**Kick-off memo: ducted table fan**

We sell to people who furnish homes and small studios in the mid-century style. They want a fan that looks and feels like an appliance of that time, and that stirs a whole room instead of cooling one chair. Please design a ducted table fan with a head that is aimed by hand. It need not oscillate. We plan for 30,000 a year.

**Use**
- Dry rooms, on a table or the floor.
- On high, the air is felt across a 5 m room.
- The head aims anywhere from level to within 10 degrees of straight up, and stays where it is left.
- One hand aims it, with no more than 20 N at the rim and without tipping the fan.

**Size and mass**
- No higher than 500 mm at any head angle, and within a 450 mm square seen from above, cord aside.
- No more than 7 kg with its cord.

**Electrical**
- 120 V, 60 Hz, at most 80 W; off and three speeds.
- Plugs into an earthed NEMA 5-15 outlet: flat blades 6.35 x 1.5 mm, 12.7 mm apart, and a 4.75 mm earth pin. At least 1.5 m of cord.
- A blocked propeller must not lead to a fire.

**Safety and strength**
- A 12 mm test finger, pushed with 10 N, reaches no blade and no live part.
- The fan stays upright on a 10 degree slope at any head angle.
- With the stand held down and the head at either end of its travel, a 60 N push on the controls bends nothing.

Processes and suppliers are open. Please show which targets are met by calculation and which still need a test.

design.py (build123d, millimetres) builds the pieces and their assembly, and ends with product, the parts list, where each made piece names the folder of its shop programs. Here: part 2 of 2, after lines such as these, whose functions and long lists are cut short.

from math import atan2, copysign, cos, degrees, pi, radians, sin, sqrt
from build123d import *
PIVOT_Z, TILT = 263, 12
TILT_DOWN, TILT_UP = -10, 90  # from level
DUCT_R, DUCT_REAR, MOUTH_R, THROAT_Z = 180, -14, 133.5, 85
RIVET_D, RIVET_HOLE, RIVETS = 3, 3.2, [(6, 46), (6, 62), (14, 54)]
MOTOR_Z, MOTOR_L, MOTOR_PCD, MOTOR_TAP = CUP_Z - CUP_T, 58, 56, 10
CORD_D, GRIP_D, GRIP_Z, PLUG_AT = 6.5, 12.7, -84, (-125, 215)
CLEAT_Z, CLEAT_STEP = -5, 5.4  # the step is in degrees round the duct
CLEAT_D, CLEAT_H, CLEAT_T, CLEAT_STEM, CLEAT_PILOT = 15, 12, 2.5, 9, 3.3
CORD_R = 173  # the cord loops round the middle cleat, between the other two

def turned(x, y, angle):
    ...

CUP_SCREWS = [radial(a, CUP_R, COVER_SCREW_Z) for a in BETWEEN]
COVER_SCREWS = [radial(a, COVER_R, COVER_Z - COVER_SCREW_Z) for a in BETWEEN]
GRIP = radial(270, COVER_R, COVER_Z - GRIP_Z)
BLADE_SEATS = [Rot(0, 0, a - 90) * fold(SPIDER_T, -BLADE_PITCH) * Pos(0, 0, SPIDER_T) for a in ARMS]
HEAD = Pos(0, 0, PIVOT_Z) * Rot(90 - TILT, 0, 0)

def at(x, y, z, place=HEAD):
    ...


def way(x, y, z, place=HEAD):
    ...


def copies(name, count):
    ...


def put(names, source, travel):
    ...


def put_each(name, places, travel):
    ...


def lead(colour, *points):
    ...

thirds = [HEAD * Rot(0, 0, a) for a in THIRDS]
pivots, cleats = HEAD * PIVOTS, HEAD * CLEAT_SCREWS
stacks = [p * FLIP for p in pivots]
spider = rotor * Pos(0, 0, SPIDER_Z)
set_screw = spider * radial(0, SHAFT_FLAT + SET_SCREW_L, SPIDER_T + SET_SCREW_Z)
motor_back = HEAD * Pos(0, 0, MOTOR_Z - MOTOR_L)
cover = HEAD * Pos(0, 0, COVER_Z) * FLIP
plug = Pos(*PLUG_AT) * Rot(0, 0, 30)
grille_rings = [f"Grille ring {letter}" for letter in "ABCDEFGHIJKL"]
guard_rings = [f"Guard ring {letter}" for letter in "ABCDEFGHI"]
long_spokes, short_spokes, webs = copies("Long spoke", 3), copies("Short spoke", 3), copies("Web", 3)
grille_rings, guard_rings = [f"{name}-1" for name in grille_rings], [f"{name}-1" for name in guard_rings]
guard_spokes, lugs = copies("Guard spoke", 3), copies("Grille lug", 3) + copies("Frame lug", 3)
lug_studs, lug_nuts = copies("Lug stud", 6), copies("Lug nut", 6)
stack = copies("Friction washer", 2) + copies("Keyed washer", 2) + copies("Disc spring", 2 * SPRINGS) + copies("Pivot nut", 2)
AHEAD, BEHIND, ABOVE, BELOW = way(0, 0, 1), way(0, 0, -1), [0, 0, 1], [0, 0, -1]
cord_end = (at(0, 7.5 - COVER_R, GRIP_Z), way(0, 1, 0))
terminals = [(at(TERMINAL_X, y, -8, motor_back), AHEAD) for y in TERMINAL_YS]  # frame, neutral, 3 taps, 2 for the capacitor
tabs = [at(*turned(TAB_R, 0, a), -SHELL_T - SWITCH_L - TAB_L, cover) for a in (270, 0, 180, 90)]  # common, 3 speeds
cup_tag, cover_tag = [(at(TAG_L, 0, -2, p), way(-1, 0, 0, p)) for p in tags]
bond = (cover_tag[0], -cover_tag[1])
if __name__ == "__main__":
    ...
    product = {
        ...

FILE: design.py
        "joints": [
            # Both pivots hold, each between its friction washer and its spacer: 1.7 N m against 0.63 of weight
            {"name": "tilt", "type": "hinge", "on": "stand", "moves": "head", "at": [0, 0, PIVOT_Z], "axis": [-1, 0, 0],
             "range": [TILT_DOWN - TILT, TILT_UP - TILT], "holds_by": ["Friction washer-1", "Duct-1"]},
            {"name": "spin", "type": "hinge", "on": "head", "moves": "propeller", "at": at(0, 0, MOTOR_Z), "axis": BEHIND},
            # The switch turns all round, with a detent every 90 degrees.
            {"name": "speed", "type": "hinge", "on": "head", "moves": "knob", "at": cover.position, "axis": AHEAD,
             "holds_by": ["Switch spindle-1", "Switch-1"]},
        ],
        "stops": [{"joint": "tilt", "at": end - TILT, "between": ["Tilt stop-1", "Stop peg-1"]} for end in (TILT_DOWN, TILT_UP)],
        "cables": [
            {"d": CORD_D, "finish": "black rubber", "through": [
                ["head", cord_end[0], way(0, -1, 0)],
                ["head", at(6, -140, -66), way(0, -0.8, 0.6)],
                ["head", at(*turned(0, -CORD_R, CLEAT_STEP / 2), DUCT_REAR), AHEAD],
                ["head", at(0, -CORD_R, CLEAT_Z + CLEAT_D), way(-1, 0, 0)],
                ["head", at(*turned(0, -CORD_R, -CLEAT_STEP / 2), DUCT_REAR), BEHIND],
                ["stand", [-40, 70, 60], [-0.5, 0.8, -0.3]],
                ["stand", [-78, 128, 36], [-0.4, 0.6, -0.7]],
                ["stand", at(0, -31, 11, plug), way(0, 1, 0, plug)]]},
            lead("black", cord_end, (tabs[0], BEHIND)),  # live
            lead("white", cord_end, terminals[1]),  # neutral
            lead("green", cord_end, cover_tag),  # earth
            lead("green", bond, (at(-30, -38, -50), AHEAD), cup_tag),  # bonds the cup; masked lug faces bond duct and grille
            lead("green", bond, (at(0, -24, -82), way(1, 0, 0)), terminals[0]),  # bonds the motor's frame
            *[lead(colour, (tab, AHEAD), end) for colour, tab, end in zip(("red", "blue", "orange"), tabs[1:], terminals[2:5])],  # speeds
            *[lead("grey", (at(16.5, y, -18, motor_back), way(1, 0, 0)), end) for y, end in zip((25, 19), terminals[5:])],  # capacitor
        ],
        "order": [
            {"group": "grille", "steps": [
                {"put": ["Centre disc-1"]}, put(long_spokes, AHEAD, 70), put(grille_rings, AHEAD, 50),
                put(short_spokes, BEHIND, 70), put("Badge-1", AHEAD, 20)]},
            {"group": "knob", "steps": [{"put": ["Knob-1"]}, put("Knob clip-1", AHEAD, 30)]},
            {"group": "cover", "steps": [
                {"put": ["Motor cover-1"]}, put(["Switch-1", "Switch spindle-1"], AHEAD, 110), put("Switch nut-1", BEHIND, 30),
                put("Earth screw-2", BEHIND, 30), put("Earth tag-2", AHEAD, 110), put("Earth nut-2", AHEAD, 110),
                put("@knob", BEHIND, 30), *put_each("Cord grip", [cover * GRIP], 30)]},
            {"group": "propeller", "steps": [
                {"put": ["Spider-1"]}, put("Hub-1", AHEAD, 20), *put_each("Blade", spider * BLADE_SEATS, 60),
                *put_each("Rivet", [spider * p for p in BLADE_SEATS for _ in RIVETS], 30)]},
            {"group": "cone", "steps": [{"put": ["Inner cone-1"]}, put("Cone wire-1", AHEAD, 60)]},
            {"group": "frame", "steps": [
                {"put": ["Motor cup-1"]}, *put_each("Cup standoff", HEAD * CUP_SCREWS, 20), put(webs + guard_spokes, AHEAD, 40),
                put(guard_rings, BEHIND, 80), put("@cone", BEHIND, 70), put("Outer cone-1", AHEAD, 30),
                put("Earth screw-1", AHEAD, 90), put("Earth tag-1", BEHIND, 80), put("Earth nut-1", BEHIND, 80),
                put(["Motor-1", "Motor shaft-1"], BEHIND, 150),
                put(copies("Motor lock washer", 4), AHEAD, 90), put(copies("Motor screw", 4), AHEAD, 90),
                put("Capacitor-1", BEHIND, 30), put("Capacitor screw-1", BEHIND, 40),
                put("@cover", BEHIND, 70), *put_each("Cover screw", cover * COVER_SCREWS, 20),
                put("@propeller", AHEAD, 60), *put_each("Set screw", [set_screw], 12)]},
            *[{"group": lug.lower(), "steps": [{"put": [lug]}, put(stud, AHEAD, 30)]} for lug, stud in zip(lugs, lug_studs)],
            {"group": "head", "steps": [
                {"put": ["Duct-1"]}, put("Rim wire-1", BEHIND, 20),
                *[{"put": [f"@{lug.lower()}"], "path": [way(-10, 0, 0, p), way(0, 0, -110)]} for lug, p in zip(lugs, thirds * 2)],
                put("Tilt stop-1", [-1, 0, 0], 20),
                put("@grille", BEHIND, 170), put(lug_nuts[:3], BEHIND, 110),
                put("@frame", BEHIND, 110), put(lug_nuts[3:], BEHIND, 50),
                {"put": copies("Cord cleat", 3), "path": [way(0, 5, 0), way(0, 0, -30)]}, *put_each("Cleat screw", cleats, 20),
                *put_each("Spacer", pivots, 20)]},
            {"group": "yoke", "steps": [{"put": ["Yoke-1"]}, put("Yoke plate-1", BELOW, 20), put("Stop peg-1", [1, 0, 0], 20)]},
            {"put": ["Base plate-1"]}, put("Base-1", ABOVE, 60), put(copies("Foot", 4), BELOW, 20), put("@yoke", ABOVE, 20),
            put(copies("Yoke screw", 2), ABOVE, 40), put(copies("Yoke nut", 2), BELOW, 60),
            put("Saddle-1", ABOVE, 40), put(copies("Saddle screw", 2), BELOW, 70),
            {"put": ["@head"], "path": [[0, 0, 30], [0, -200, 0]]}, *put_each("Pivot screw", pivots, 40),
            *[{"put": [name], "path": [way(0, 0, 15, p), way(0, 0, -70)]} for name, p in zip(stack, stacks * len(stack))],
            put("Plug-1", ABOVE, 30),  # it comes on the cord, which is wired in before the cover goes on
        ],
        "show": [
            {"move": {"speed": 90}, "seconds": 0.5},
            {"move": {"spin": 1080}, "seconds": 1.5, "steady": True},
            {"move": {"spin": 2520, "tilt": TILT_UP - TILT}, "seconds": 2, "steady": True},
            {"move": {"spin": 3960, "tilt": 0}, "seconds": 2, "steady": True},
        ],
        "spec": {"volts": 120, "watts": 60, "size": [None, None, 450], "grams": 6100,
                 "flows": [{"of": "air", "in": at(82, 0, 5), "out": at(0, -70, 100)}]},
    }
